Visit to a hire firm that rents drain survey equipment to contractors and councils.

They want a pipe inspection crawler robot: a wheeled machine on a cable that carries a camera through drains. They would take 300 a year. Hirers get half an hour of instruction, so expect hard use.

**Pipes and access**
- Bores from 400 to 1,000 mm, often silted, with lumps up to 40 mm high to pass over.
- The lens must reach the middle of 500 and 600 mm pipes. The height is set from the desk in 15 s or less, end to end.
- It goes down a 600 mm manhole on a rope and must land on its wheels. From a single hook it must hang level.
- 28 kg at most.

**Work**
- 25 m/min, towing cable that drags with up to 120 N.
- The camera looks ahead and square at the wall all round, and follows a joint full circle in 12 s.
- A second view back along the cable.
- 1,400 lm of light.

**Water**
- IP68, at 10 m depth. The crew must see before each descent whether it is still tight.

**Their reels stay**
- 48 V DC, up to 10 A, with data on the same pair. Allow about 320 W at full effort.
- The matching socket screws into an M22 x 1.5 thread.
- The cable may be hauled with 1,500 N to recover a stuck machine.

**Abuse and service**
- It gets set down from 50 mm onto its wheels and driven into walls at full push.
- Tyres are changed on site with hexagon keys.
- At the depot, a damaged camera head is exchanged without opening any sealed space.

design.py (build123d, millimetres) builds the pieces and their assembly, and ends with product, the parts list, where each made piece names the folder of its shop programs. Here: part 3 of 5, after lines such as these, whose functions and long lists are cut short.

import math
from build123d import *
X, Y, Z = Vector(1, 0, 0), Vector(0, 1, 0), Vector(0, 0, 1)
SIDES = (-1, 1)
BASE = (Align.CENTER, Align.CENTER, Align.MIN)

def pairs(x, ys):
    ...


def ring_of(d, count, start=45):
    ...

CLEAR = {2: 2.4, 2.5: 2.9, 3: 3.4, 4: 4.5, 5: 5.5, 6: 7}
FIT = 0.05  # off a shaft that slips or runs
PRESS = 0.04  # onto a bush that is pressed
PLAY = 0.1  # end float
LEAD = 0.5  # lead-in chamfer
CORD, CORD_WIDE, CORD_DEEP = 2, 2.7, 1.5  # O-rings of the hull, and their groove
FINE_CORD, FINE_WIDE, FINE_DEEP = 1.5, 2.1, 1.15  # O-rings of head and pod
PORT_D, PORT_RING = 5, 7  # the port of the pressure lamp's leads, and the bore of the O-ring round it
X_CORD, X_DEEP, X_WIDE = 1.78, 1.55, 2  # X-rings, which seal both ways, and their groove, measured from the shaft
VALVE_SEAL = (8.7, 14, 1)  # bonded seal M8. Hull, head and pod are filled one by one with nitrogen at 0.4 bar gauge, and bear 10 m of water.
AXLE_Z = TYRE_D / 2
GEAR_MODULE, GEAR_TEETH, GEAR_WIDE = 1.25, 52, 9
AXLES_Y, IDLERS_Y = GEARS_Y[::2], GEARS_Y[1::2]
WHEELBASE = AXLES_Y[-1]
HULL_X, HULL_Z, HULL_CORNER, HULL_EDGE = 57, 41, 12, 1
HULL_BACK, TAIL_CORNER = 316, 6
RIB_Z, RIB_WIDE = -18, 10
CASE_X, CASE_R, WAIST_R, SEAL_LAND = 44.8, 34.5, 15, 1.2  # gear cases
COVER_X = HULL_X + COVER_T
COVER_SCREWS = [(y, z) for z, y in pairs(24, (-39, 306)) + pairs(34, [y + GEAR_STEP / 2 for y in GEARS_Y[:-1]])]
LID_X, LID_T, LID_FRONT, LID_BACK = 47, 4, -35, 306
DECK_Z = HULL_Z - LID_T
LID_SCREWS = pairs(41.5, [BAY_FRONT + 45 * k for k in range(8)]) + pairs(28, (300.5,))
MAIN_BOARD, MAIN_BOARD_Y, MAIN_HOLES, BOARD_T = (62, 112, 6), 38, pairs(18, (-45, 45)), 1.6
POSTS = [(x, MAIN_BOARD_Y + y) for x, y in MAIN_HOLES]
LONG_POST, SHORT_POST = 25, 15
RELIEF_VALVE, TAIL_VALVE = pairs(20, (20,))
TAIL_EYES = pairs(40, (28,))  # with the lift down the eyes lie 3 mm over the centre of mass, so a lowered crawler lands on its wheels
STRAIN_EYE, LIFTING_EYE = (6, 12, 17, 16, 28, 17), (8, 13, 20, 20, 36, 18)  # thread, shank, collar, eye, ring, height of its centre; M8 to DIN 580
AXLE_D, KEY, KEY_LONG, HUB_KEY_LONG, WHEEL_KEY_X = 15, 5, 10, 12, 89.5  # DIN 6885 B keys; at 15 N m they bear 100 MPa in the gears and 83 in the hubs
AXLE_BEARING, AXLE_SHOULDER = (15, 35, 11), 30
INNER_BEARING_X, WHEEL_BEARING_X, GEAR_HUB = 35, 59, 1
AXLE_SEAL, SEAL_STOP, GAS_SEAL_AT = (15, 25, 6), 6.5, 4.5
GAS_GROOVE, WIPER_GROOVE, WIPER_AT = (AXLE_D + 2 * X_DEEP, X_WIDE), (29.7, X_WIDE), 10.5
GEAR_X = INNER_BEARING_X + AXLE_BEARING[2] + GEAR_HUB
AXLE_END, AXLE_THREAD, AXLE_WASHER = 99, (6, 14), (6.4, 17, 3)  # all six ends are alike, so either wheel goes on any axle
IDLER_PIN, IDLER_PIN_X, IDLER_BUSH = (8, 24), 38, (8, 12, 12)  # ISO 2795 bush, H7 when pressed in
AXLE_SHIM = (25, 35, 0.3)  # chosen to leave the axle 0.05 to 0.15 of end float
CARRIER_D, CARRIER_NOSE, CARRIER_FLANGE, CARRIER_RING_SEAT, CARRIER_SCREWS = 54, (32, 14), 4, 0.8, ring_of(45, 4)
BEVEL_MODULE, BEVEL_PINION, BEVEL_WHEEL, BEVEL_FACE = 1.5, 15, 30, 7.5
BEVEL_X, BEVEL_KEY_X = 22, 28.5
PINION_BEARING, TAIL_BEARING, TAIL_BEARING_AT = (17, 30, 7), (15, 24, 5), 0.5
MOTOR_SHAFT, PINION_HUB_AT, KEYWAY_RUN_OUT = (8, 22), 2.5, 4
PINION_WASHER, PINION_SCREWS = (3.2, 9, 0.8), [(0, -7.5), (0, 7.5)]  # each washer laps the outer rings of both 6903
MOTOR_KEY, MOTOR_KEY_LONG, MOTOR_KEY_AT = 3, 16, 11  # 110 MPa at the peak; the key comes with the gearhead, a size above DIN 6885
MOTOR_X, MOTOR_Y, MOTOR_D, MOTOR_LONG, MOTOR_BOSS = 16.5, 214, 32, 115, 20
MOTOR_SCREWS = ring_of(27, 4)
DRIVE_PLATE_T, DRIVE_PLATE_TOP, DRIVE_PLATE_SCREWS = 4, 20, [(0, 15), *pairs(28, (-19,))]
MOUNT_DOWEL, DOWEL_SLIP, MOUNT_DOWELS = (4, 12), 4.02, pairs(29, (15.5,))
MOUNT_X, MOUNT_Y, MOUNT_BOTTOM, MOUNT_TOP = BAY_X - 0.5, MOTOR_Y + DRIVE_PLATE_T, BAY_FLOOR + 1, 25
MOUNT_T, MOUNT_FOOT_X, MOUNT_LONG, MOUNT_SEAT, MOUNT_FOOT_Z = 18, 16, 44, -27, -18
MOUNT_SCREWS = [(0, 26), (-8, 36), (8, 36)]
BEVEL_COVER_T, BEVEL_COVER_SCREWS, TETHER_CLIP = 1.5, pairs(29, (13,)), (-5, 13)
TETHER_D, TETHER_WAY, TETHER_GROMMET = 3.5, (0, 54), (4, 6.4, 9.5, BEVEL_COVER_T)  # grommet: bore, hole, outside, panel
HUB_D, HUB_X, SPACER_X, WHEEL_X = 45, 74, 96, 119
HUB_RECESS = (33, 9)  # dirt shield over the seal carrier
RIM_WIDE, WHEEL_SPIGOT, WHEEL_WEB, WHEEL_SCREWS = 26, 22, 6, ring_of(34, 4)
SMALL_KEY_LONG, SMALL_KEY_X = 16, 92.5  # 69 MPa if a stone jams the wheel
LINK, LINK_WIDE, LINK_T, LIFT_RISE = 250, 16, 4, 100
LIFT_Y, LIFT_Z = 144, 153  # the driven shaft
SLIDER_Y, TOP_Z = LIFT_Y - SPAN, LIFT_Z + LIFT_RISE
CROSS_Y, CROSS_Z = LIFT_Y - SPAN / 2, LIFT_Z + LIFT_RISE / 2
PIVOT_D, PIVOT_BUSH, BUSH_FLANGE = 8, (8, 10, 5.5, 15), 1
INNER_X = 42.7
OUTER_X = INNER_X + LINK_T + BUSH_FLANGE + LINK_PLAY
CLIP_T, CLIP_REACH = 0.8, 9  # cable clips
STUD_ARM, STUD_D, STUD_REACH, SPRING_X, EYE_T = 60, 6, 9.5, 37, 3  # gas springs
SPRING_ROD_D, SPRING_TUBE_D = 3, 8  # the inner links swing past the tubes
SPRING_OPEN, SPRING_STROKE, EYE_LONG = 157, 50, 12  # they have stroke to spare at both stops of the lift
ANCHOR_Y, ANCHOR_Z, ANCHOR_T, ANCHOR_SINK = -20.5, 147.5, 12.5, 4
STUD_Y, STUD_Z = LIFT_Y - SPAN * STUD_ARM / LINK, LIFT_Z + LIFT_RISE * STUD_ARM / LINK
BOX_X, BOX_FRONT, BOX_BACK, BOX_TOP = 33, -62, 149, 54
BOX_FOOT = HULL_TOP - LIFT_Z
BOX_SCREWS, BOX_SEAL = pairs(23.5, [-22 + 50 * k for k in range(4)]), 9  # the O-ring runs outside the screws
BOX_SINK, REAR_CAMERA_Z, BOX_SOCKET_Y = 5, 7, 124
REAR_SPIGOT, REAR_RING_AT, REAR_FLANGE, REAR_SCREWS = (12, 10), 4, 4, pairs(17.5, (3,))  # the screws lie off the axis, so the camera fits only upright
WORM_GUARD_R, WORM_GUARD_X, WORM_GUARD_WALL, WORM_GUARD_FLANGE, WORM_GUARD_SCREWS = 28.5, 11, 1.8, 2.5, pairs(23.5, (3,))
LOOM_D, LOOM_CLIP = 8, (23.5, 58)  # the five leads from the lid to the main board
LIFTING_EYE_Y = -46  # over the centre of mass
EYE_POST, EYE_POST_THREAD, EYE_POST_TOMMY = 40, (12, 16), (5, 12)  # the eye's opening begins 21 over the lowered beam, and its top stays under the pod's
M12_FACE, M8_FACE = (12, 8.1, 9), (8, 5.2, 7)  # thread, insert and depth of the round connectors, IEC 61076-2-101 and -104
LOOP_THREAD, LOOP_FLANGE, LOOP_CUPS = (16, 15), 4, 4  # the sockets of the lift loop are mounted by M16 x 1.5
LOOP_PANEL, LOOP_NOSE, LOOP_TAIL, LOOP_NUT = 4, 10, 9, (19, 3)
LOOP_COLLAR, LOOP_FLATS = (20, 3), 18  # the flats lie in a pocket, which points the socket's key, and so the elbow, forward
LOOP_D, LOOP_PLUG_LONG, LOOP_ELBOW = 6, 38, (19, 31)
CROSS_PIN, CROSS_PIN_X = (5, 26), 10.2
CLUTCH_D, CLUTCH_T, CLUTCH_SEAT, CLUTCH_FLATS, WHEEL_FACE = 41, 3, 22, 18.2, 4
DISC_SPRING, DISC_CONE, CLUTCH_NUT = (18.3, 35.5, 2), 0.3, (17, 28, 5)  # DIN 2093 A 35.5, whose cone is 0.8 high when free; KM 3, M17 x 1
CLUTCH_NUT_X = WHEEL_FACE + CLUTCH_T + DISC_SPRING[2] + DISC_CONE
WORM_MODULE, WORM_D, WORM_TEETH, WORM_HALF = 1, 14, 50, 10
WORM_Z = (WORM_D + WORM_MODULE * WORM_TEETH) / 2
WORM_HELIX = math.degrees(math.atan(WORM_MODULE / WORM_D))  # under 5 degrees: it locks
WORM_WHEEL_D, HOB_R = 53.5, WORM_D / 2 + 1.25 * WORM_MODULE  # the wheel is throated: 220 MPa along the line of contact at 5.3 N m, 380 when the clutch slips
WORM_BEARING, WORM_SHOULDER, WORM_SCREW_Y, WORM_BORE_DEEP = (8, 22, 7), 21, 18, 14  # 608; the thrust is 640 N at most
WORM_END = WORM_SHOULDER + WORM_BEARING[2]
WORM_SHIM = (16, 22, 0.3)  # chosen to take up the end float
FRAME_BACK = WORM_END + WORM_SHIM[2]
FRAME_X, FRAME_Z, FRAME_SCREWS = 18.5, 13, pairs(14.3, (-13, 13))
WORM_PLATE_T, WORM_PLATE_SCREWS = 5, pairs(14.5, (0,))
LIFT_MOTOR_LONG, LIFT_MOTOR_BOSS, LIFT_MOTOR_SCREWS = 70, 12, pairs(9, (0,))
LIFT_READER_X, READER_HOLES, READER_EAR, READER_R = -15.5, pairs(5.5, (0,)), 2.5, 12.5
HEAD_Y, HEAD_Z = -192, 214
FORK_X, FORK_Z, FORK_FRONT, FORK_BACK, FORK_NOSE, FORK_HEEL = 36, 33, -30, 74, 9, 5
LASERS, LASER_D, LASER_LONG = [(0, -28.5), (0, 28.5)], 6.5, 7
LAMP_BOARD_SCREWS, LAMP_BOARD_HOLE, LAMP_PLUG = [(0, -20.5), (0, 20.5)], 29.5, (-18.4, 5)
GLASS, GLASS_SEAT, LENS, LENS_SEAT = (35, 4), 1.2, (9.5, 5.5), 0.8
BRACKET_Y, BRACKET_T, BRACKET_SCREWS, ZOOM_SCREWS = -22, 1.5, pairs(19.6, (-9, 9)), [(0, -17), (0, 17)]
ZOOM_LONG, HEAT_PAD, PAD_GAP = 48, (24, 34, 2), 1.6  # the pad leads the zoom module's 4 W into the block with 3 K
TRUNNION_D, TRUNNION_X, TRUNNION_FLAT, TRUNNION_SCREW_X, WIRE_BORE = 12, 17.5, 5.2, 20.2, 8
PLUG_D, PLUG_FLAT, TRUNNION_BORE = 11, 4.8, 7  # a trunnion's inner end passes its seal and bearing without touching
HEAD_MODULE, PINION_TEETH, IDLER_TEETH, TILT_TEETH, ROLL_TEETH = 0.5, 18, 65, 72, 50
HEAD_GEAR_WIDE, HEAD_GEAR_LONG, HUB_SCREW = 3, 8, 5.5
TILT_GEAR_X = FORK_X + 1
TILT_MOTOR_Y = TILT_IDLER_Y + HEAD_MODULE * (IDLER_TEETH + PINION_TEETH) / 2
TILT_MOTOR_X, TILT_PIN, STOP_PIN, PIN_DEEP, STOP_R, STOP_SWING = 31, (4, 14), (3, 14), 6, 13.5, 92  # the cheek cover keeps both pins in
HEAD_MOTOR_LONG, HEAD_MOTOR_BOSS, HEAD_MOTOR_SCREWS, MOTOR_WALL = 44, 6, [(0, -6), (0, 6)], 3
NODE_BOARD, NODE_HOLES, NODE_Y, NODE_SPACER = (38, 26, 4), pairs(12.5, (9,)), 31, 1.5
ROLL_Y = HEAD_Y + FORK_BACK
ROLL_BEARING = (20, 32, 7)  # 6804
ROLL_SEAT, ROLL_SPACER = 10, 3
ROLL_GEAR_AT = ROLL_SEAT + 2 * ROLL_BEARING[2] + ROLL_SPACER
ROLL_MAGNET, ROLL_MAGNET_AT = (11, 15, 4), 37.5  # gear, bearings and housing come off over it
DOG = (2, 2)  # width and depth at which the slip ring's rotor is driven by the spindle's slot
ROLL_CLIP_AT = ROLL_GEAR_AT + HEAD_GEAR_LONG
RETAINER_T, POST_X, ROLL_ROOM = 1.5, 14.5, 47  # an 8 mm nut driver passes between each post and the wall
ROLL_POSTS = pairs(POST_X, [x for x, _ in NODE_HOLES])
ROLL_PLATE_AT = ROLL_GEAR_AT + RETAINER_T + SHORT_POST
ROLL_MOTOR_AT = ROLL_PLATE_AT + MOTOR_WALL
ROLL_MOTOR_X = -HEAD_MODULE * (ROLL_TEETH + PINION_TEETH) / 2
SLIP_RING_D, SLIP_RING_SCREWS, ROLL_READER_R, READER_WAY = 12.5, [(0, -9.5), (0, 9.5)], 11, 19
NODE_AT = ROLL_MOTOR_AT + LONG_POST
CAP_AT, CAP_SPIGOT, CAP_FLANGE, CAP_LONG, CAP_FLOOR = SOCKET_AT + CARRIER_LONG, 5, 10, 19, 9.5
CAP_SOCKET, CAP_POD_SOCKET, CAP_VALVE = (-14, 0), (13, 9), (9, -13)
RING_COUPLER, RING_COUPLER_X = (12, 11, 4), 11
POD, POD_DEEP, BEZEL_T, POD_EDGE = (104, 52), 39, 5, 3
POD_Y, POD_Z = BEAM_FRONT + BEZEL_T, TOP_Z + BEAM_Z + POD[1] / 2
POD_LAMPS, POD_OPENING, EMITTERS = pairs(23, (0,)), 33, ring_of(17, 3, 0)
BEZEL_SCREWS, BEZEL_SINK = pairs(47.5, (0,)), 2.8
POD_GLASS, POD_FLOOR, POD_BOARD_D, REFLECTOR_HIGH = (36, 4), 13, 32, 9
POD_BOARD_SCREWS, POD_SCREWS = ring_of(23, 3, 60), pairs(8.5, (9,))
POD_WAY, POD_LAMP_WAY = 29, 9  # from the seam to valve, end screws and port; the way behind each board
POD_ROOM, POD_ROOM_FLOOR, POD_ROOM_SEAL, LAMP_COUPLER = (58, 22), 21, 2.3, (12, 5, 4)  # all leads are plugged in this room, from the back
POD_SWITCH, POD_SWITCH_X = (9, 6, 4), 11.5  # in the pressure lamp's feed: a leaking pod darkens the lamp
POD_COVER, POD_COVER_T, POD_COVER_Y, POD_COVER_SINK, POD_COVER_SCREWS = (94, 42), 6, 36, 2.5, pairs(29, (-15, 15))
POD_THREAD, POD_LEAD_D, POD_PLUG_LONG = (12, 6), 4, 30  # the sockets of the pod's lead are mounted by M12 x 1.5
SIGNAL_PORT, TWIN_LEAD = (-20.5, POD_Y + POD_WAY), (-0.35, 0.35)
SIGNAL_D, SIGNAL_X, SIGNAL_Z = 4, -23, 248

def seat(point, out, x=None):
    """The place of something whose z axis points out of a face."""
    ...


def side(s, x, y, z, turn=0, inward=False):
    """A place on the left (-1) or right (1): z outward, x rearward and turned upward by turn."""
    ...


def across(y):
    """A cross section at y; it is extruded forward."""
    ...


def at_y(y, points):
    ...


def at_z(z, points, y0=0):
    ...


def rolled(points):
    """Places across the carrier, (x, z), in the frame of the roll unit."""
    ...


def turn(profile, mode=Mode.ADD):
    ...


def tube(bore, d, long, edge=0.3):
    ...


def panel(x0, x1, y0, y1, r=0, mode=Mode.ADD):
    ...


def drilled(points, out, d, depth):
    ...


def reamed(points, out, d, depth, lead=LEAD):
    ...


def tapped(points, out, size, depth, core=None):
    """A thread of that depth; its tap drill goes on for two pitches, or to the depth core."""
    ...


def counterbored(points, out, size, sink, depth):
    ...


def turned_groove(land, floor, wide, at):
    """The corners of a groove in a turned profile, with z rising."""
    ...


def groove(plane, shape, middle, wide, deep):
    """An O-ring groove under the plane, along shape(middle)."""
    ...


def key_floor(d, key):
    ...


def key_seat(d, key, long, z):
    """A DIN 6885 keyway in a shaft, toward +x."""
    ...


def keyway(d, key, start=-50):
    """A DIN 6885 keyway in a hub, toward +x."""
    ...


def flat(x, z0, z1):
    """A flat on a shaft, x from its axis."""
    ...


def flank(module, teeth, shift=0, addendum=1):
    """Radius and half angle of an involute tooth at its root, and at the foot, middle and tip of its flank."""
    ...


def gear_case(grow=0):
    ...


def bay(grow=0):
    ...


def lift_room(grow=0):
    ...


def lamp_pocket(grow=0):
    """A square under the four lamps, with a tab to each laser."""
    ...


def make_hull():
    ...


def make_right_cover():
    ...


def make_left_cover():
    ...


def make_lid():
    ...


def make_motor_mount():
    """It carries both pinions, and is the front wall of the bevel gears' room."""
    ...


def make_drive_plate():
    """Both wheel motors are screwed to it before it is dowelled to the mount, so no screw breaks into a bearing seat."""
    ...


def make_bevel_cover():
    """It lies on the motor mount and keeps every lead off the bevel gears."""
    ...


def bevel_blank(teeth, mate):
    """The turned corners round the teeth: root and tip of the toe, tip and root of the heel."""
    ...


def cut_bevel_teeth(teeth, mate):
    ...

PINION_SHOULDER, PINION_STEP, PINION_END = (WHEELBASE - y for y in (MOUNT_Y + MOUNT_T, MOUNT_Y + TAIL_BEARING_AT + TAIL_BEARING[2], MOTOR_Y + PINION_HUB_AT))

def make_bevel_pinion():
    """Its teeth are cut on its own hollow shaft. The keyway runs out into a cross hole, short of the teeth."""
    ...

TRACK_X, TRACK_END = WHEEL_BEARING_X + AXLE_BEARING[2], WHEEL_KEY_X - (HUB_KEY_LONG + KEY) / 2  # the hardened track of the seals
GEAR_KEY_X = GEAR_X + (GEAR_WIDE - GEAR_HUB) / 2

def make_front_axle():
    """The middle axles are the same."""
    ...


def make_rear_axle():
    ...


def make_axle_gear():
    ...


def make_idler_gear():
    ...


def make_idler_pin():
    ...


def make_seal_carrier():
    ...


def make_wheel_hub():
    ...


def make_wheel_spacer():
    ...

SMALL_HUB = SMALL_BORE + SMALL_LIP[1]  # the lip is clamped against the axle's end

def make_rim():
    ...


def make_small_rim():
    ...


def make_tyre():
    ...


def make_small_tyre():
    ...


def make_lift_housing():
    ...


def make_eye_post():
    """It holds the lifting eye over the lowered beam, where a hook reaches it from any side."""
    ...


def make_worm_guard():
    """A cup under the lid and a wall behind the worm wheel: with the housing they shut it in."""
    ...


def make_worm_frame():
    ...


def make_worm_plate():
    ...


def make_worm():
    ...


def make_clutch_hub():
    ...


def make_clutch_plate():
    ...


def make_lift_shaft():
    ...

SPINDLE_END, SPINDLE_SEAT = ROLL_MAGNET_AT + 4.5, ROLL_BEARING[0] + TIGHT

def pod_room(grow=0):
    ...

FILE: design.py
def make_pod_shell():
    wide, high = POD
    with BuildPart() as shell:
        with BuildSketch(across(POD_DEEP)):
            SlotOverall(wide, high)
        extrude(amount=POD_DEEP)
        chamfer(shell.edges().group_by(Axis.Y)[-1], POD_EDGE)
        ledge = Plane(seat((0, POD_COVER_Y, 0), Y))
        with BuildSketch(ledge):
            SlotOverall(*POD_COVER)
        extrude(amount=POD_COVER_T, mode=Mode.SUBTRACT)
        extrude(ledge * pod_room(), POD_COVER_Y - POD_ROOM_FLOOR, dir=-Y, mode=Mode.SUBTRACT)
        groove(ledge, pod_room, POD_ROOM_SEAL, FINE_WIDE, FINE_DEEP)
        tapped(at_y(POD_COVER_Y, POD_COVER_SCREWS), Y, 2.5, 5.5)
        drilled(at_y(0, POD_LAMPS), -Y, POD_OPENING, POD_FLOOR)
        reamed(at_y(0, POD_LAMPS), -Y, POD_GLASS[0] + 2 * FINE_DEEP, FINE_WIDE, 0.3)  # each glass is sealed round its edge, which puts no load on the bezel
        tapped([(x + u, POD_FLOOR, v) for x, _ in POD_LAMPS for u, v in POD_BOARD_SCREWS], -Y, 2, 5)
        tapped(at_y(0, BEZEL_SCREWS), -Y, 2.5, 7)
        tapped(at_z(-high / 2, POD_SCREWS), -Z, 4, 8)
        drilled(at_y(0, POD_LAMPS), -Y, POD_LAMP_WAY, POD_ROOM_FLOOR)
        drilled([(SIGNAL_PORT[0], POD_WAY, -high / 2)], -Z, PORT_D, high / 2)
        tapped([(0, POD_WAY, high / 2)], Z, 8, 10, high / 2)
        for s in SIDES:  # blind threads for side lamps, shut by button screws
            tapped([(s * wide / 2, POD_WAY, 0)], X * s, 6, 8)
    return shell.part


def make_pod_cover():
    with BuildPart() as cover:
        with BuildSketch():
            SlotOverall(*[size - 3 * PLAY for size in POD_COVER])
        extrude(amount=POD_COVER_T)
        chamfer(cover.edges().filter_by(Axis.Z, reverse=True), LEAD)
        counterbored(at_z(POD_COVER_T, POD_COVER_SCREWS), Z, 2.5, POD_COVER_SINK, POD_COVER_T)
        drilled([(0, 0, POD_COVER_T)], Z, POD_THREAD[0], POD_COVER_T)  # M12 x 1.5
    return cover.part


def make_pod_bezel():
    with BuildPart() as bezel:
        with BuildSketch(across(0)):
            SlotOverall(*POD)
        extrude(amount=BEZEL_T)
        chamfer(bezel.edges().group_by(Axis.Y)[0], POD_EDGE)
        reamed(at_y(-BEZEL_T, POD_LAMPS), -Y, POD_OPENING, BEZEL_T)
        drilled(at_y(0, POD_LAMPS), Y, POD_GLASS[0] + 0.3, POD_GLASS[1] - FINE_WIDE + 2 * PLAY)
        counterbored(at_y(-BEZEL_T, BEZEL_SCREWS), -Y, 2.5, BEZEL_SINK, BEZEL_T)
    return bezel.part


# ---- Bought parts
CAP_HEAD = {2: (3.8, 1.5), 2.5: (4.5, 2), 3: (5.5, 2.5), 4: (7, 3), 5: (8.5, 4), 6: (10, 5)}
BUTTON_HEAD = {3: (5.7, 2), 4: (7.6, 2.5), 5: (9.5, 3), 6: (10.5, 4)}


def hexagon(flats, z0, z1, mode=Mode.ADD):
    with BuildSketch(Plane.XY.offset(z0)) as shape:
        RegularPolygon(flats / 2, 6, major_radius=False)
    extrude(shape.sketch, z1 - z0, mode=mode)


def shank(d, long):
    return [(0, -long), (d, -long, 0.12 * d)]


def make_cap_screw(d, long):
    head, key = CAP_HEAD[d]
    with BuildPart() as screw:
        turn([*shank(d, long), (d, 0), (head, 0), (head, d, 0.1 * d), (0, d)])
        hexagon(key, 0.45 * d, d, Mode.SUBTRACT)
    return screw.part


def make_flush_screw(d, long):
    with BuildPart() as screw:
        turn([*shank(d, long), (d, -0.62 * d), (2.24 * d, 0), (0, 0)])
        hexagon(0.625 * d, -0.44 * d, 0, Mode.SUBTRACT)
    return screw.part


def make_button_screw(d, long):
    head, key = BUTTON_HEAD[d]
    with BuildPart() as screw:
        with BuildSketch(Plane.XZ):
            with BuildLine():
                Polyline((0.4 * d, 0.55 * d), (0, 0.55 * d), (0, 0), (head / 2, 0), (head / 2, 0.08 * d))
                RadiusArc((0.4 * d, 0.55 * d), (head / 2, 0.08 * d), 0.55 * head)
            make_face()
        revolve(axis=Axis.Z)
        turn([*shank(d, long), (d, 0), (0, 0)])
        hexagon(key, 0.22 * d, d, Mode.SUBTRACT)
    return screw.part


def make_set_screw(d, long):
    with BuildPart() as screw:
        turn([*shank(d, long), (d, 0), (0, 0)])
        hexagon(d / 2, -0.39 * long, 0, Mode.SUBTRACT)
    return screw.part


def make_ring(bore, d, long):
    """A washer, spacer, plain bush, magnet ring or glass."""
    with BuildPart() as ring:
        turn([(bore, 0), (d, 0), (d, long), (bore, long)])
    return ring.part


def make_dowel(d, long):
    with BuildPart() as dowel:
        turn([(0, 0), (d, 0, 0.1 * d), (d, long, 0.1 * d), (0, long)])
    return dowel.part


def make_key(d, key, long):
    with BuildPart() as part:
        with BuildSketch(Plane.YZ.offset(key_floor(d, key))):
            SlotOverall(long, key, rotation=90)
        extrude(amount=key)
    return part.part


def make_square_key(d, key, long):
    with BuildPart() as part:
        with BuildSketch(Plane.YZ.offset(key_floor(d, key))):
            Rectangle(key, long)
        extrude(amount=key)
    return part.part


def make_circlip(groove_d):
    with BuildPart() as clip:
        with BuildSketch():
            with Locations((0, 0.4)):
                Circle(groove_d / 2 + 1.8)
            with Locations(*pairs(3.3, (-groove_d / 2 - 1.1,))):
                Circle(1.8)
                Circle(0.85, mode=Mode.SUBTRACT)
            Circle(groove_d / 2, mode=Mode.SUBTRACT)
            panel(-1.6, 1.6, -groove_d, 0, mode=Mode.SUBTRACT)
        extrude(amount=1)
    return clip.part


def make_e_clip():
    with BuildPart() as clip:
        with BuildSketch():
            Circle(3.5)
            Circle(1.6, mode=Mode.SUBTRACT)
            panel(0, 4, -1.35, 1.35, mode=Mode.SUBTRACT)
        extrude(amount=0.6)
    return clip.part


def make_inner_ring(bore, d, wide):
    with BuildPart() as ring:
        turn(tube(bore, bore + 0.32 * (d - bore), wide, 0.2))
    return ring.part


def make_outer_ring(bore, d, wide):
    shield, race = bore + 0.32 * (d - bore) + 0.1, d - 0.32 * (d - bore)
    with BuildPart() as ring:
        turn([(shield, 0.3), (race, 0.3), (race, 0), (d, 0, 0.2), (d, wide, 0.2), (race, wide), (race, wide - 0.3), (shield, wide - 0.3)])
    return ring.part


def make_flanged_bush(bore, d, long, flange):
    with BuildPart() as bush:
        turn([(bore, 0, 0.3), (flange, 0), (flange, BUSH_FLANGE), (d + PRESS, BUSH_FLANGE), (d + PRESS, long, 0.4), (bore, long)])
    return bush.part


def make_lip_seal(bore, d, wide):
    """The lip opens toward +z."""
    shape = [(0.3, 0), (0.93, 0), (1, 0.1), (1, 0.9), (0.93, 1), (0.75, 1), (0.72, 0.28), (0.42, 0.28), (0.45, 0.9), (0.3, 0.95), (0, 0.75), (0, 0.65), (0.26, 0.28)]
    with BuildPart() as seal:
        turn([(bore + u * (d - bore), v * wide) for u, v in shape])
    return seal.part


def make_o_ring(bore, cord):
    with BuildPart() as ring:
        Torus((bore + cord) / 2, cord / 2)
    return ring.part


def make_x_ring(shaft, floor, cord):
    """A four-lobed ring, as it lies between a shaft and the floor of its groove."""
    with BuildPart() as ring:
        with BuildSketch(Plane.XZ), Locations(((shaft + floor) / 4, 0)):
            Rectangle(0.7 * cord, 0.7 * cord)
            with GridLocations(0.6 * cord, 0.6 * cord, 2, 2):
                Circle(0.2 * cord)
        revolve(axis=Axis.Z)
    return ring.part


def make_laid_ring(shape, cord):
    """An O-ring as it lies in a groove along that outline."""
    path = shape.outer_wire()
    with BuildPart() as ring:
        with BuildSketch(Plane(path @ 0, x_dir=Z, z_dir=path % 0)):
            Circle(cord / 2)
        sweep(path=path)
    return ring.part


def make_standoff(long):
    with BuildPart() as post:
        hexagon(5, 0, long)
        turn([*shank(3, 6), (3, 0), (0, 0)])
        drilled([(0, 0, long)], Z, 3, 8)
    return post.part


def make_gearmotor(d, long, gearhead, boss, shaft, screws, size):
    """Planetary gearhead, motor and encoder cap; the shaft points to +z."""
    with BuildPart() as motor:
        turn([(0, -long), (d - 2, -long, 1), (d - 2, 0.4 * d - long), (d - 0.4, 0.4 * d - long), (d - 0.4, -gearhead), (d, -gearhead), (d, 0, 0.3),
              (boss - FIT, 0), (boss - FIT, 2, 0.3), (shaft + FIT, 2), (shaft + FIT, -6), (shaft + 2, -6), (shaft + 2, -8), (0, -8)])
        drilled(at_z(0, screws), Z, size, 2 * size)
    return motor.part


def make_motor_shaft(d, long, over_flat):
    with BuildPart() as shaft:
        turn([(0, -7.9), (d, -7.9), (d, long, 0.3), (0, long)])
        flat(over_flat - d / 2, 6, long)
    return shaft.part


def make_keyed_shaft():
    d, long = MOTOR_SHAFT
    with BuildPart() as shaft:
        turn([(0, -7.9), (d + 1.8, -7.9), (d + 1.8, -6.1), (d, -6.1), (d, long, 0.3), (0, long)])
        key_seat(d, MOTOR_KEY, MOTOR_KEY_LONG + MOTOR_KEY, MOTOR_KEY_AT)
    return shaft.part


def make_bevel_wheel():
    cone, front, back = bevel_blank(BEVEL_WHEEL, BEVEL_PINION), BEVEL_X - MOTOR_X, INNER_BEARING_X - MOTOR_X
    with BuildPart() as gear:
        turn([(AXLE_D, front), (23, front), (23, cone[0][1]), *cone, (cone[-1][0], 15), (23, 15), (23, back, LEAD), (AXLE_D, back)])
        cut_bevel_teeth(BEVEL_WHEEL, BEVEL_PINION)
        keyway(AXLE_D, KEY)
    return gear.part


def worm_wheel_gap(z):
    """The section of a tooth gap at z from the middle, where the hob's circle has drawn back and its lead has moved on."""
    root, _, middle, tip = flank(WORM_MODULE, WORM_TEETH, HOB_R - math.sqrt(HOB_R**2 - z**2), 1.4)
    twist, pitch = 2 * z * math.tan(math.radians(WORM_HELIX)) / (WORM_MODULE * WORM_TEETH), 2 * math.pi / WORM_TEETH
    one, other = ([(r * math.cos(twist + start + way * a), r * math.sin(twist + start + way * a), z) for r, a in (root, middle, tip)] for start, way in ((0, 1), (pitch, -1)))
    return Wire([Edge.make_three_point_arc(*one), Edge.make_line(one[2], other[2]), Edge.make_three_point_arc(*other[::-1]), Edge.make_line(other[0], one[0])])


def make_worm_wheel():
    gap = Solid.make_loft([worm_wheel_gap(k * (WHEEL_FACE + 0.2) / 2) for k in range(-2, 3)])
    with BuildPart() as wheel:
        turn([(CLUTCH_SEAT, -WHEEL_FACE, LEAD), (WORM_WHEEL_D, -WHEEL_FACE), (WORM_WHEEL_D, WHEEL_FACE), (CLUTCH_SEAT, WHEEL_FACE, LEAD)])
        Torus(WORM_Z, WORM_D / 2 - WORM_MODULE, mode=Mode.SUBTRACT)  # throat
        with PolarLocations(0, WORM_TEETH):
            add(gap, mode=Mode.SUBTRACT)
    return wheel.part


SPRING_TUBE, SPRING_ROD = SPRING_OPEN - SPRING_STROKE - EYE_LONG, 80


def make_spring_tube():
    with BuildPart() as tube_:
        with Locations(Pos(EYE_LONG, 0, 0) * Rot(0, 90, 0)):
            Cylinder(SPRING_TUBE_D / 2, SPRING_TUBE - EYE_LONG, align=BASE)
        fillet(tube_.edges().filter_by(GeomType.CIRCLE), 0.5)
        spring_eye()
        drilled([(SPRING_TUBE, 0, 0)], X, SPRING_ROD_D + FIT, SPRING_TUBE - 14)
    return tube_.part


def make_spring_rod():
    with BuildPart() as rod:
        with Locations(Pos(8, 0, 0) * Rot(0, 90, 0)):
            Cylinder(SPRING_ROD_D / 2, SPRING_ROD - 8, align=BASE)
        spring_eye()
    return rod.part


def spring_eye():
    Cylinder(4, EYE_T)
    Box(EYE_LONG, 6, EYE_T, align=(Align.MIN, Align.CENTER, Align.CENTER))
    Cylinder(2, EYE_T, mode=Mode.SUBTRACT)


def make_disc_spring():
    """As it is pressed."""
    bore, d, thick = DISC_SPRING
    with BuildPart() as spring:
        turn([(bore, DISC_CONE), (d - 1, 0), (d, 0), (d, thick), (bore + 1, thick + DISC_CONE), (bore, thick + DISC_CONE)])
    return spring.part


def make_clutch_nut():
    bore, d, high = CLUTCH_NUT
    with BuildPart() as nut:
        turn([(bore, 0), (24, 0), (d, 1.2), (d, high, 0.3), (bore, high)])
        with PolarLocations(d / 2, 4):
            Box(4, 4, high, align=BASE, mode=Mode.SUBTRACT)
    return nut.part


def make_reader():
    with BuildPart() as reader:
        Box(16, 6, READER_EAR, align=BASE)
        Box(6.5, 6, 5, align=BASE)
        drilled(at_z(0, READER_HOLES), -Z, CLEAR[2], READER_EAR)
    return reader.part


def make_slip_ring():
    with BuildPart() as stator:
        with BuildSketch():
            SlotOverall(25, 13, rotation=90)
        extrude(amount=1.5)
        turn([(0, -MOTOR_WALL), (SLIP_RING_D - 0.1, -MOTOR_WALL, 0.3), (SLIP_RING_D - 0.1, 15, LEAD), (0, 15)])
        drilled([(0, 0, -MOTOR_WALL)], -Z, 5 + FIT, 14)
        drilled(at_z(0, SLIP_RING_SCREWS), -Z, CLEAR[2], 1.5)
    return stator.part


def make_slip_rotor():
    with BuildPart() as rotor:
        turn([(0, -10), (WIRE_BORE - FIT, -10, 0.3), (WIRE_BORE - FIT, -MOTOR_WALL - PLAY), (5, -MOTOR_WALL - PLAY), (5, 10), (0, 10)])
        with Locations((0, 0, SPINDLE_END - DOG[1] - ROLL_MOTOR_AT)):  # drive lugs
            Box(DOG[0], ROLL_MAGNET[0] - 0.5, 3, align=BASE)
    return rotor.part


def make_zoom_module():
    with BuildPart() as camera:
        with BuildSketch():
            RectangleRounded(29, 40, 5)
        extrude(amount=-ZOOM_LONG)
        turn([(0, 0), (26, 0), (26, 7, LEAD), (22, 7), (19, 5), (0, 5)])
        with Locations((0, 0, -20)):
            Sphere(26.5, arc_size1=60)  # front lens
        drilled(at_z(0, ZOOM_SCREWS), Z, 2, 4)
    return camera.part


def make_heat_pad():
    with BuildPart() as pad:
        Box(*HEAT_PAD, align=BASE)
    return pad.part


def make_lamp_lens():
    with BuildPart() as lens:
        turn([(6, 0), (LENS[0], 0, 0.3), (LENS[0], LENS[1]), (7.4, LENS[1]), (7.4, LENS[1] + 2, LEAD), (0, LENS[1] + 2), (0, 3), (6, 3)])
    return lens.part


def make_laser():
    with BuildPart() as laser:
        turn([(0, -LASER_LONG), (LASER_D - FIT, -LASER_LONG, 0.3), (LASER_D - FIT, 0, 0.3), (3.5, 0), (2.5, -0.8), (0, -0.8)])
    return laser.part


def make_reflector():
    high = REFLECTOR_HIGH
    with BuildPart() as reflector:
        with Locations((0, 0, high - 1)):
            Cylinder(POD_OPENING / 2 - PLAY, 1, align=BASE)
        with Locations(*EMITTERS):
            Cone(3.5, 7.6, high, align=BASE)
            Cone(2.8, 7, high, align=BASE, mode=Mode.SUBTRACT)
    return reflector.part


def make_signal_lamp():
    with BuildPart() as lamp:
        turn([(0, -9), (SIGNAL_D - FIT, -9, 0.3), (SIGNAL_D - FIT, 0), (5.5, 0), (5.5, 2), (0, 2)])
        fillet(lamp.edges().sort_by(Axis.Z)[-1], 1.6)
    return lamp.part


def socket_mouth(face, top):
    thread, insert, deep = face
    turn([(insert, top - deep), (thread, top - deep), (thread, top), (insert, top)], Mode.SUBTRACT)


def make_front_socket(face, thread):
    """It screws in from outside. Its origin is on the panel."""
    d, long = thread
    with BuildPart() as socket:
        turn([(0, -long - LOOP_CUPS), (d / 2, -long - LOOP_CUPS), (d / 2, -long), (d, -long, 1), (d, 0), (0, 0)])
        hexagon(d + 2, 0, LOOP_FLANGE)
        socket_mouth(face, LOOP_FLANGE)
    return socket.part


def make_loop_socket():
    """It goes in from inside, and a nut draws it up. Its origin is on the panel's back."""
    d, (collar, thick) = LOOP_THREAD[0], LOOP_COLLAR
    with BuildPart() as socket:
        turn([(0, -LOOP_TAIL - LOOP_CUPS), (d / 2, -LOOP_TAIL - LOOP_CUPS), (d / 2, -LOOP_TAIL), (d, -LOOP_TAIL), (d, -thick), (collar, -thick), (collar, 0), (d, 0),
              (d, LOOP_NOSE, LEAD), (0, LOOP_NOSE)])
        for s in SIDES:
            flat(s * LOOP_FLATS / 2, -thick, 0)
        socket_mouth(M12_FACE, LOOP_NOSE)
    return socket.part

def make_loop_nut():
    with BuildPart() as nut:
        hexagon(LOOP_NUT[0], 0, LOOP_NUT[1])
        drilled([(0, 0, 0)], -Z, LOOP_THREAD[0], LOOP_NUT[1])
    return nut.part


def plug_body(face, long):
    thread, insert, deep = face
    bore, nose, grip = insert + 0.2, LEAD - deep, 1.25 * thread
    turn([(0, 0.2), (bore, 0.2), (bore, nose), (thread, nose, LEAD), (thread, 0), (grip, 0, LEAD), (grip, 9, 0.3), (thread + 1, 9), (thread + 1, long, 2), (0, long)])


def make_straight_plug(face, long):
    with BuildPart() as plug:
        plug_body(face, long)
    return plug.part


def make_angled_plug():
    high, reach = LOOP_ELBOW
    with BuildPart() as plug:
        plug_body(M12_FACE, high + 7.5)
        with Locations(seat((0, 0, high), -Y)):
            Cone(5.4, 4.4, reach, align=BASE)
    return plug.part


def make_coupler(long, wide, high):
    """A wire-to-wire plug and its socket, mated; the leads leave along x."""
    with BuildPart() as coupler:
        Box(long - 3, wide, high, align=BASE)
        with Locations((0, 0, high / 2)):
            Box(long, wide - 1.2, high - 1.2)
    return coupler.part


def make_pod_switch():
    with BuildPart() as switch:
        Box(*POD_SWITCH, align=BASE)
        drilled([(0, 0, POD_SWITCH[2])], Z, 1, 1)  # gas port
    return switch.part


def make_grommet(bore, hole, d, panel_t):
    """Its panel lies on z = 0."""
    with BuildPart() as grommet:
        turn([(bore, -2, LEAD), (d, -2, 1), (d, 0), (hole, 0), (hole, panel_t), (d, panel_t), (d, panel_t + 2, 1), (bore, panel_t + 2, LEAD)])
    return grommet.part


def make_relief_valve():
    with BuildPart() as valve:
        turn([*shank(8, 9), (8, 0), (11, 0), (11, 12, 1), (0, 12)])
        hexagon(14, 0, 5)
        drilled([(5.5, 0, 8)], X, 2, 11)  # vent
    return valve.part


def make_fill_valve():
    with BuildPart() as valve:
        turn([*shank(8, 9), (8, 0), (14, 0), (14, 0.8), (12, 0.8), (12, 2.5), (15, 2.5, 0.3), (15, 5.5, 0.8), (0, 5.5)])
        hexagon(5, 3, 6, Mode.SUBTRACT)
    return valve.part


def make_tail_socket():
    with BuildPart() as socket:
        turn([(0, -12), (22, -12, 1), (22, 0), (28, 0), (28, 24, 1), (0, 24)])
        hexagon(30, 0, 7)
        drilled([(0, 0, 24)], Z, 21, 10)
        with Locations((0, -10, 14)):
            Box(3, 3, 9, align=BASE)  # key
        with Locations(*at_z(14, ring_of(11, 6, 0))):
            Cylinder(0.8, 7, align=BASE)
    return socket.part


def make_eye_bolt(d, long, collar, eye, ring, centre):
    with BuildPart() as bolt:
        turn([*shank(d, long), (d, 0), (collar, 0), (collar, 3), (collar - 7, 6), (0, 6)])
        with Locations(Pos(0, 0, centre) * Rot(0, 90, 0)):
            Torus((ring + eye) / 4, (ring - eye) / 4)
    return bolt.part


def make_rear_camera():
    """Its upright is +y."""
    spigot, long = REAR_SPIGOT[0] - FIT, REAR_SPIGOT[1]
    with BuildPart() as camera:
        turn([(0, -long), (spigot, -long, LEAD), *turned_groove(spigot, REAR_SPIGOT[0] - 2 * FINE_DEEP, FINE_WIDE, -REAR_RING_AT), (spigot, 0),
              (26, 0), (26, 14, 1), (23, 14), (23, 13), (10, 13), (8, 11.5), (0, 11.5)])
        with BuildSketch(), Locations((0, REAR_SCREWS[1][1])):
            SlotCenterToCenter(2 * REAR_SCREWS[1][0], 10)
        extrude(amount=REAR_FLANGE)
        drilled(at_z(0, REAR_SCREWS), -Z, 3.2, REAR_FLANGE)
        with Locations(*at_z(13, ring_of(17, 6))):
            Cylinder(1.8, 0.8, align=BASE)  # its lamps
    return camera.part


def make_modem():
    with BuildPart() as modem:
        with BuildSketch():
            RectangleRounded(50, 100, 4)
        extrude(amount=BOARD_T)
        Box(44, 70, 12, align=BASE)
        drilled(at_z(0, MAIN_HOLES), -Z, 3.2, BOARD_T)
    return modem.part


def make_cable_clip(d, screw):
    with BuildPart() as clip:
        with BuildSketch(Plane.XZ):
            panel(-CLIP_REACH, 5, 0, 2 * CLIP_T)
            with Locations((-CLIP_REACH, d / 2 + CLIP_T)):
                Circle(d / 2 + CLIP_T)
                Circle(d / 2, mode=Mode.SUBTRACT)
        extrude(amount=5, both=True)
        drilled([(0, 0, 0)], -Z, CLEAR[screw], 2 * CLIP_T)
    return clip.part


# ---- Circuit boards
def make_main_board():
    with BuildPart() as board:
        with BuildSketch():
            RectangleRounded(*MAIN_BOARD)
        extrude(amount=BOARD_T)
        drilled(at_z(0, MAIN_HOLES), -Z, 3.2, BOARD_T)
    return board.part


def make_node_board():
    with BuildPart() as board:
        with BuildSketch():
            RectangleRounded(*NODE_BOARD)
        extrude(amount=BOARD_T)
        drilled(at_z(0, NODE_HOLES), -Z, 3.2, BOARD_T)
    return board.part


def make_lamp_board():
    with BuildPart() as board:
        extrude(lamp_pocket(-0.3), BOARD_T, dir=Z)
        drilled([(0, 0, 0)], -Z, LAMP_BOARD_HOLE, BOARD_T)
        drilled(at_z(0, LAMP_BOARD_SCREWS), -Z, 2.2, BOARD_T)
    return board.part


def make_pod_board():
    with BuildPart() as board:
        Cylinder(POD_BOARD_D / 2, BOARD_T, align=BASE)
        drilled(at_z(0, POD_BOARD_SCREWS), -Z, 2.2, BOARD_T)
    return board.part


if __name__ == "__main__":
    HULL, BOX, HEAD, LAMP_POD = Pos(0, 0, AXLE_Z), Pos(0, LIFT_Y, LIFT_Z), Pos(0, HEAD_Y, HEAD_Z), Pos(0, POD_Y, POD_Z)
    FRAME, BEAM = BOX * Pos(0, 0, WORM_Z), Pos(0, LIFT_Y, TOP_Z)
    ROLL = seat((0, ROLL_Y, HEAD_Z), Y, Z)
    AXLES = [side(s, 0, y, AXLE_Z) for y in AXLES_Y for s in SIDES]  # front, middle, rear; left before right
    FRONT, MIDDLE, REAR = AXLES[:2], AXLES[2:4], AXLES[4:]
    IDLERS = [side(s, 0, y, AXLE_Z, 180 / GEAR_TEETH) for y in IDLERS_Y for s in SIDES]
    MOTORS = [seat((s * MOTOR_X, MOTOR_Y, AXLE_Z), Y, X * s) for s in SIDES]
    PINIONS = [seat((s * MOTOR_X, WHEELBASE, AXLE_Z), -Y, X * -s) for s in SIDES]
    DRIVE_SHAFTS, LIFT_AXIS = [place * Rot(0, 0, 180) for place in MOTORS], side(1, 0, LIFT_Y, LIFT_Z)
    MOUNT = HULL * Pos(0, MOUNT_Y, 0)
    BEVEL_COVER, MOUNT_BACK = MOUNT * Pos(0, 0, MOUNT_TOP), MOUNT * seat((0, MOUNT_T, 0), Y, -X)
    PLATE_FRONT = HULL * seat((0, MOTOR_Y, 0), -Y)
    LIFT_ENDS = [side(s, 0, LIFT_Y, LIFT_Z) for s in SIDES]
    REAR_VIEW = BOX * seat((0, BOX_BACK, REAR_CAMERA_Z), Y, -X)
    WORM_AXIS, WORM_PLATE = FRAME * seat((0, 0, 0), Y, -Z), FRAME * seat((0, FRAME_BACK, 0), Y)
    CHEEKS = [side(s, 0, HEAD_Y, HEAD_Z) for s in SIDES]
    WIRE_SIDE, GEAR_SIDE = CHEEKS
    HEAD_MOTORS = [ROLL * Pos(ROLL_MOTOR_X, 0, ROLL_MOTOR_AT) * Rot(180, 0, 0), GEAR_SIDE * Pos(TILT_MOTOR_Y, 0, TILT_MOTOR_X)]
    HALF_TOOTH = 180 / PINION_TEETH
    HEAD_PINIONS = [ROLL * Pos(ROLL_MOTOR_X, 0, ROLL_CLIP_AT - HEAD_GEAR_WIDE) * Rot(0, 0, 180 + HALF_TOOTH), GEAR_SIDE * Pos(TILT_MOTOR_Y, 0, TILT_GEAR_X) * Rot(0, 0, HALF_TOOTH)]
    READERS = [FRAME * seat((LIFT_READER_X, 0, -FRAME_Z), -Z, Y), ROLL * seat((ROLL_READER_R, 0, ROLL_PLATE_AT), -Z, Y), WIRE_SIDE * Pos(0, READER_R, FORK_X)]
    NODES = [ROLL * seat((POST_X - NODE_HOLES[0][1], 0, NODE_AT), Z, -Y), HEAD * seat((-FORK_X - NODE_SPACER, NODE_Y, 0), -X, -Z)]
    CAP, TOP_POSTS = ROLL * Pos(0, 0, CAP_AT), ROLL_POSTS[1::2]
    LOOP_SEAT, POD_BACK = BOX * Pos(0, BOX_SOCKET_Y, BOX_TOP - LOOP_PANEL), LAMP_POD * seat((0, POD_COVER_Y, 0), Y)
    HEAD_SOCKET, HEAD_OUTLET, HEAD_VALVE = (CAP * Pos(*spot, CAP_LONG) for spot in rolled([CAP_SOCKET, CAP_POD_SOCKET, CAP_VALVE]))
    POD_LEAD_ENDS = [HEAD_OUTLET, POD_BACK * Pos(0, 0, POD_COVER_T)]
    HULL_VALVE, RELIEF = (HULL * seat(spot, Y) for spot in at_y(HULL_BACK, [TAIL_VALVE, RELIEF_VALVE]))
    VALVES = [HULL_VALVE, LAMP_POD * Pos(0, POD_WAY, POD[1] / 2), HEAD_VALVE]
    LOOM_HOLD, TETHER_HOLD = BOX * seat((*LOOM_CLIP, BOX_FOOT - LID_T), -Z), BEVEL_COVER * Pos(*TETHER_CLIP, BEVEL_COVER_T)
    RING_JOINT, LAMP_JOINT = seat((RING_COUPLER_X, ROLL_Y + NODE_AT, HEAD_Z), -Y), LAMP_POD * seat((-4, POD_ROOM_FLOOR, -5), Y)
    SWITCH_SEAT = LAMP_POD * seat((POD_SWITCH_X, POD_ROOM_FLOOR, -5), Y)
    FACE, POD_FACE = HEAD * seat((0, 0, 0), -Y), LAMP_POD * seat((0, 0, 0), -Y)  # z forward, y up
    POD_BOARDS = [POD_FACE * Pos(x, 0, -POD_FLOOR) for x, _ in POD_LAMPS]
    STUDS = [side(s, OUTER_X, STUD_Y, STUD_Z, -90, True) for s in SIDES]
    ANCHORS = [side(s, 0, ANCHOR_Y, ANCHOR_Z, -90) for s in SIDES]
    SPRING_ANGLE = math.degrees(math.atan2(STUD_Z - ANCHOR_Z, STUD_Y - ANCHOR_Y))
    SPRING_LONG = math.hypot(STUD_Z - ANCHOR_Z, STUD_Y - ANCHOR_Y)
    CROSSES, FEET = [side(s, OUTER_X, CROSS_Y, CROSS_Z, 0, True) for s in SIDES], [side(s, INNER_X + LINK_T, SLIDER_Y, LIFT_Z, -90) for s in SIDES]
    SLIDERS = [side(s, OUTER_X, SLIDER_Y, TOP_Z, 0, True) for s in SIDES]
    CORD_LINE, CORD_SINK, FINE_SINK = SEAL_LAND + CORD_WIDE / 2, CORD_DEEP / 2, FINE_DEEP / 2
    MAIN_Z = AXLE_Z + RIB_Z + BOARD_T + LONG_POST

    def each(piece, places):
        return [place * piece for place in places]

    def up(places, *heights):
        return [place * Pos(0, 0, z) for z in heights for place in places]

    def spread(places, points, z, flip=False):
        return [place * Pos(x, y, z) * Rot(180 * flip, 0, 0) for place in places for x, y in points]

    SET_SCREW_TIPS = [WORM_AXIS * seat((1.5, 0, WORM_SCREW_Y), X), *[place * seat((-PLUG_FLAT, 0, TRUNNION_SCREW_X), -X) for place in CHEEKS],
                      GEAR_SIDE * seat((-TRUNNION_FLAT, 0, TILT_GEAR_X + HUB_SCREW), -X)]
    WORM_BEARINGS = up([WORM_AXIS], -WORM_END, WORM_SHOULDER)
    ROLL_BEARINGS = up([ROLL], ROLL_SEAT, ROLL_GEAR_AT - ROLL_BEARING[2])

    assembly = Compound(children=[
        HULL * make_hull(),  # Hull-1
        FRONT[0] * Pos(0, 0, HULL_X) * make_left_cover(),  # Left cover-1
        FRONT[1] * Pos(0, 0, HULL_X) * make_right_cover(),  # Right cover-1
        *each(make_laid_ring(gear_case(CORD_LINE), CORD), up(FRONT, HULL_X - CORD_SINK)),  # Cover O-ring
        *each(make_cap_screw(4, 12), spread(FRONT, COVER_SCREWS, HULL_X + 5)),  # Cover screw
        HULL * Pos(0, 0, DECK_Z) * make_lid(),  # Lid-1
        HULL * Pos(0, 0, DECK_Z - CORD_SINK) * make_laid_ring(bay(CORD_LINE), CORD),  # Lid O-ring-1
        *each(make_flush_screw(4, 12), spread([HULL], LID_SCREWS, HULL_Z)),  # Lid screw
        HULL * seat((0, HULL_BACK, 0), Y) * make_tail_socket(),  # Tether socket-1
        *each(make_eye_bolt(*STRAIN_EYE), [HULL * seat(p, Y) for p in at_y(HULL_BACK, TAIL_EYES)]),  # Strain eye
        *each(make_ring(*VALVE_SEAL), [*VALVES, RELIEF]),  # Valve seal
        *each(make_fill_valve(), up(VALVES, VALVE_SEAL[2])),  # Fill valve
        RELIEF * Pos(0, 0, VALVE_SEAL[2]) * make_relief_valve(),  # Relief valve-1
        HULL * Pos(0, MAIN_BOARD_Y, RIB_Z) * make_modem(),  # Modem-1
        *each(make_standoff(LONG_POST), spread([HULL], POSTS, RIB_Z + BOARD_T) + spread([ROLL], TOP_POSTS, ROLL_MOTOR_AT)),  # Long standoff
        Pos(0, MAIN_BOARD_Y, MAIN_Z) * make_main_board(),  # Main board-1
        *each(make_button_screw(3, 8), spread([Pos()], POSTS, MAIN_Z + BOARD_T) + spread(NODES[::-1], NODE_HOLES, BOARD_T) + spread([ROLL], ROLL_POSTS[::2], ROLL_MOTOR_AT)),  # Board screw

        *each(make_front_axle(), FRONT),  # Front axle
        *each(make_front_axle(), MIDDLE),  # Middle axle
        *each(make_rear_axle(), REAR),  # Rear axle
        *each(make_inner_ring(*AXLE_BEARING), up(AXLES, INNER_BEARING_X)),  # Axle bearing inner ring
        *each(make_outer_ring(*AXLE_BEARING), up(AXLES, INNER_BEARING_X)),  # Axle bearing outer ring
        *each(make_inner_ring(*AXLE_BEARING), up(AXLES, WHEEL_BEARING_X)),  # Wheel bearing inner ring
        *each(make_outer_ring(*AXLE_BEARING), up(AXLES, WHEEL_BEARING_X)),  # Wheel bearing outer ring
        *each(make_axle_gear(), up(AXLES, GEAR_X)),  # Axle gear
        *each(make_square_key(AXLE_D, KEY, KEY_LONG), up(AXLES, GEAR_KEY_X)),  # Axle key
        *each(make_square_key(AXLE_D, KEY, HUB_KEY_LONG), up(FRONT + REAR, WHEEL_KEY_X) + up(REAR, BEVEL_KEY_X)),  # Hub key
        *each(make_square_key(AXLE_D, KEY, SMALL_KEY_LONG), up(MIDDLE, SMALL_KEY_X)),  # Small wheel key
        *each(make_idler_gear(), up(IDLERS, GEAR_X)),  # Idler gear
        *each(make_ring(IDLER_BUSH[0], IDLER_BUSH[1] + PRESS, IDLER_BUSH[2]), up(IDLERS, CASE_X + PLAY)),  # Idler bush
        *each(make_idler_pin(), up(IDLERS, IDLER_PIN_X)),  # Idler pin
        *each(make_ring(*AXLE_SHIM), up(AXLES, TRACK_X)),  # Axle shim
        *each(make_seal_carrier(), up(AXLES, COVER_X)),  # Seal carrier
        *each(make_o_ring(AXLE_BEARING[1] + 1, 1), up(AXLES, COVER_X - CARRIER_RING_SEAT / 2)),  # Carrier O-ring
        *each(make_lip_seal(*AXLE_SEAL), up(AXLES, COVER_X + SEAL_STOP)),  # Axle seal
        *each(make_x_ring(AXLE_D, GAS_GROOVE[0], X_CORD), up(AXLES, COVER_X + GAS_SEAL_AT)),  # Axle gas seal
        *each(make_x_ring(WIPER_GROOVE[0], HUB_RECESS[0], X_CORD), up(AXLES, COVER_X + WIPER_AT)),  # Hub wiper
        *each(make_flush_screw(3, 10), spread(AXLES, CARRIER_SCREWS, COVER_X + CARRIER_FLANGE)),  # Carrier screw
        MOUNT * make_motor_mount(),  # Motor mount-1
        *each(make_cap_screw(4, 16), spread([MOUNT], MOUNT_SCREWS, MOUNT_FOOT_Z)),  # Mount screw
        HULL * Pos(0, MOTOR_Y, 0) * make_drive_plate(),  # Drive motor plate-1
        *each(make_dowel(*MOUNT_DOWEL), spread([PLATE_FRONT], MOUNT_DOWELS, -MOUNT_DOWEL[1])),  # Mount dowel
        *each(make_cap_screw(4, 12), spread([PLATE_FRONT], DRIVE_PLATE_SCREWS, 0)),  # Drive plate screw
        *each(make_gearmotor(MOTOR_D, MOTOR_LONG, 44, MOTOR_BOSS, 8, MOTOR_SCREWS, 3), MOTORS),  # Drive motor
        *each(make_keyed_shaft(), DRIVE_SHAFTS),  # Drive motor shaft
        *each(make_square_key(MOTOR_SHAFT[0], MOTOR_KEY, MOTOR_KEY_LONG), up(DRIVE_SHAFTS, MOTOR_KEY_AT)),  # Pinion key
        *each(make_flush_screw(3, 8), spread(MOTORS, MOTOR_SCREWS, DRIVE_PLATE_T)),  # Drive motor screw
        *each(make_bevel_pinion(), PINIONS),  # Bevel pinion
        *each(make_inner_ring(*PINION_BEARING), up(PINIONS, PINION_SHOULDER)),  # Pinion bearing inner ring
        *each(make_outer_ring(*PINION_BEARING), up(PINIONS, PINION_SHOULDER)),  # Pinion bearing outer ring
        *each(make_inner_ring(*TAIL_BEARING), up(PINIONS, PINION_STEP)),  # Tail bearing inner ring
        *each(make_outer_ring(*TAIL_BEARING), up(PINIONS, PINION_STEP)),  # Tail bearing outer ring
        *each(make_ring(*PINION_WASHER), spread([MOUNT_BACK], PINION_SCREWS, 0)),  # Pinion washer
        *each(make_button_screw(3, 6), spread([MOUNT_BACK], PINION_SCREWS, PINION_WASHER[2])),  # Pinion screw
        *each(make_bevel_wheel(), up(REAR, MOTOR_X)),  # Bevel wheel
        *each(make_circlip(14.3), up(REAR, BEVEL_X - 1)),  # Axle circlip
        BEVEL_COVER * make_bevel_cover(),  # Bevel cover-1
        BEVEL_COVER * Pos(*TETHER_WAY) * make_grommet(*TETHER_GROMMET),  # Tether grommet-1
        TETHER_HOLD * make_cable_clip(TETHER_D, 3),  # Tether lead clip-1
        *each(make_button_screw(3, 8), spread([BEVEL_COVER], BEVEL_COVER_SCREWS, BEVEL_COVER_T) + up([TETHER_HOLD], 2 * CLIP_T)),  # Bevel cover screw

        *each(make_wheel_hub(), up(FRONT + REAR, HUB_X)),  # Wheel hub
        *each(make_wheel_spacer(), up(FRONT + REAR, SPACER_X)),  # Wheel spacer
        *each(make_rim(), up(FRONT + REAR, WHEEL_X)),  # Rim
        *each(make_tyre(), up(FRONT + REAR, WHEEL_X)),  # Tyre
        *each(make_cap_screw(5, 35), spread(FRONT + REAR, WHEEL_SCREWS, WHEEL_X + WHEEL_WEB)),  # Wheel screw
        *each(make_ring(*AXLE_WASHER), up(FRONT + REAR, WHEEL_X + WHEEL_WEB) + up(MIDDLE, HUB_X + SMALL_HUB)),  # Axle washer
        *each(make_cap_screw(6, 40), up(FRONT + REAR, WHEEL_X + WHEEL_WEB + AXLE_WASHER[2])),  # Axle bolt
        *each(make_small_rim(), up(MIDDLE, HUB_X)),  # Small rim
        *each(make_small_tyre(), up(MIDDLE, HUB_X)),  # Small tyre
        *each(make_button_screw(6, 16), up(MIDDLE, HUB_X + SMALL_HUB + AXLE_WASHER[2])),  # Small wheel screw

        BOX * make_lift_housing(),  # Lift housing-1
        BOX * Pos(0, LIFTING_EYE_Y, BOX_TOP) * make_eye_post(),  # Eye post-1
        BOX * Pos(0, LIFTING_EYE_Y, BOX_TOP + EYE_POST) * Rot(0, 0, 90) * make_eye_bolt(*LIFTING_EYE),  # Lifting eye-1
        BOX * Pos(0, 0, BOX_FOOT - CORD_SINK) * make_laid_ring(lift_room(BOX_SEAL), CORD),  # Lift housing O-ring-1
        *each(make_cap_screw(4, 12), spread([BOX], BOX_SCREWS, BOX_FOOT - LID_T, True)),  # Deck screw
        BOX * make_worm_guard(),  # Worm guard-1
        *each(make_button_screw(3, 6), spread([BOX], WORM_GUARD_SCREWS, BOX_FOOT - LID_T - WORM_GUARD_FLANGE, True)),  # Worm guard screw
        LOOM_HOLD * make_cable_clip(LOOM_D, 3),  # Loom clip-1
        LOOM_HOLD * Pos(0, 0, 2 * CLIP_T) * make_button_screw(3, 5),  # Loom clip screw-1
        FRAME * make_worm_frame(),  # Worm frame-1
        *each(make_ring(4.1, 7.2, 1), spread([BOX], FRAME_SCREWS, BOX_TOP - BOX_SINK)),  # Bonded seal
        *each(make_cap_screw(4, 12), spread([BOX], FRAME_SCREWS, BOX_TOP - BOX_SINK + 1)),  # Frame screw
        WORM_AXIS * make_worm(),  # Worm-1
        *each(make_inner_ring(*WORM_BEARING), WORM_BEARINGS),  # Worm bearing inner ring
        *each(make_outer_ring(*WORM_BEARING), WORM_BEARINGS),  # Worm bearing outer ring
        WORM_AXIS * Pos(0, 0, WORM_END) * make_ring(*WORM_SHIM),  # Worm shim-1
        WORM_PLATE * make_worm_plate(),  # Lift motor plate-1
        *each(make_cap_screw(3, 12), spread([WORM_PLATE], WORM_PLATE_SCREWS, WORM_PLATE_T)),  # Plate screw
        WORM_PLATE * Pos(0, 0, WORM_PLATE_T) * Rot(180, 0, 0) * make_gearmotor(22, LIFT_MOTOR_LONG, 34, LIFT_MOTOR_BOSS, 4, LIFT_MOTOR_SCREWS, 2),  # Lift motor-1
        WORM_AXIS * Pos(0, 0, FRAME_BACK + WORM_PLATE_T) * Rot(180, 0, 0) * make_motor_shaft(4, 18, 3.5),  # Lift motor shaft-1
        *each(make_flush_screw(2, 8), spread([WORM_PLATE], LIFT_MOTOR_SCREWS, 0, True)),  # Lift motor screw
        *each(make_set_screw(3, 4), up(SET_SCREW_TIPS, 4)),  # Set screw
        LIFT_AXIS * make_worm_wheel(),  # Worm wheel-1
        LIFT_AXIS * make_clutch_hub(),  # Clutch hub-1
        LIFT_AXIS * Pos(0, 0, WHEEL_FACE) * make_clutch_plate(),  # Clutch plate-1
        LIFT_AXIS * Pos(0, 0, WHEEL_FACE + CLUTCH_T) * make_disc_spring(),  # Clutch spring-1
        LIFT_AXIS * Pos(0, 0, CLUTCH_NUT_X) * make_clutch_nut(),  # Clutch nut-1
        LIFT_AXIS * make_lift_shaft(),  # Lift shaft-1
        BOX * Pos(-CROSS_PIN_X, 0, -CROSS_PIN[1] / 2) * make_dowel(*CROSS_PIN),  # Cross pin-1
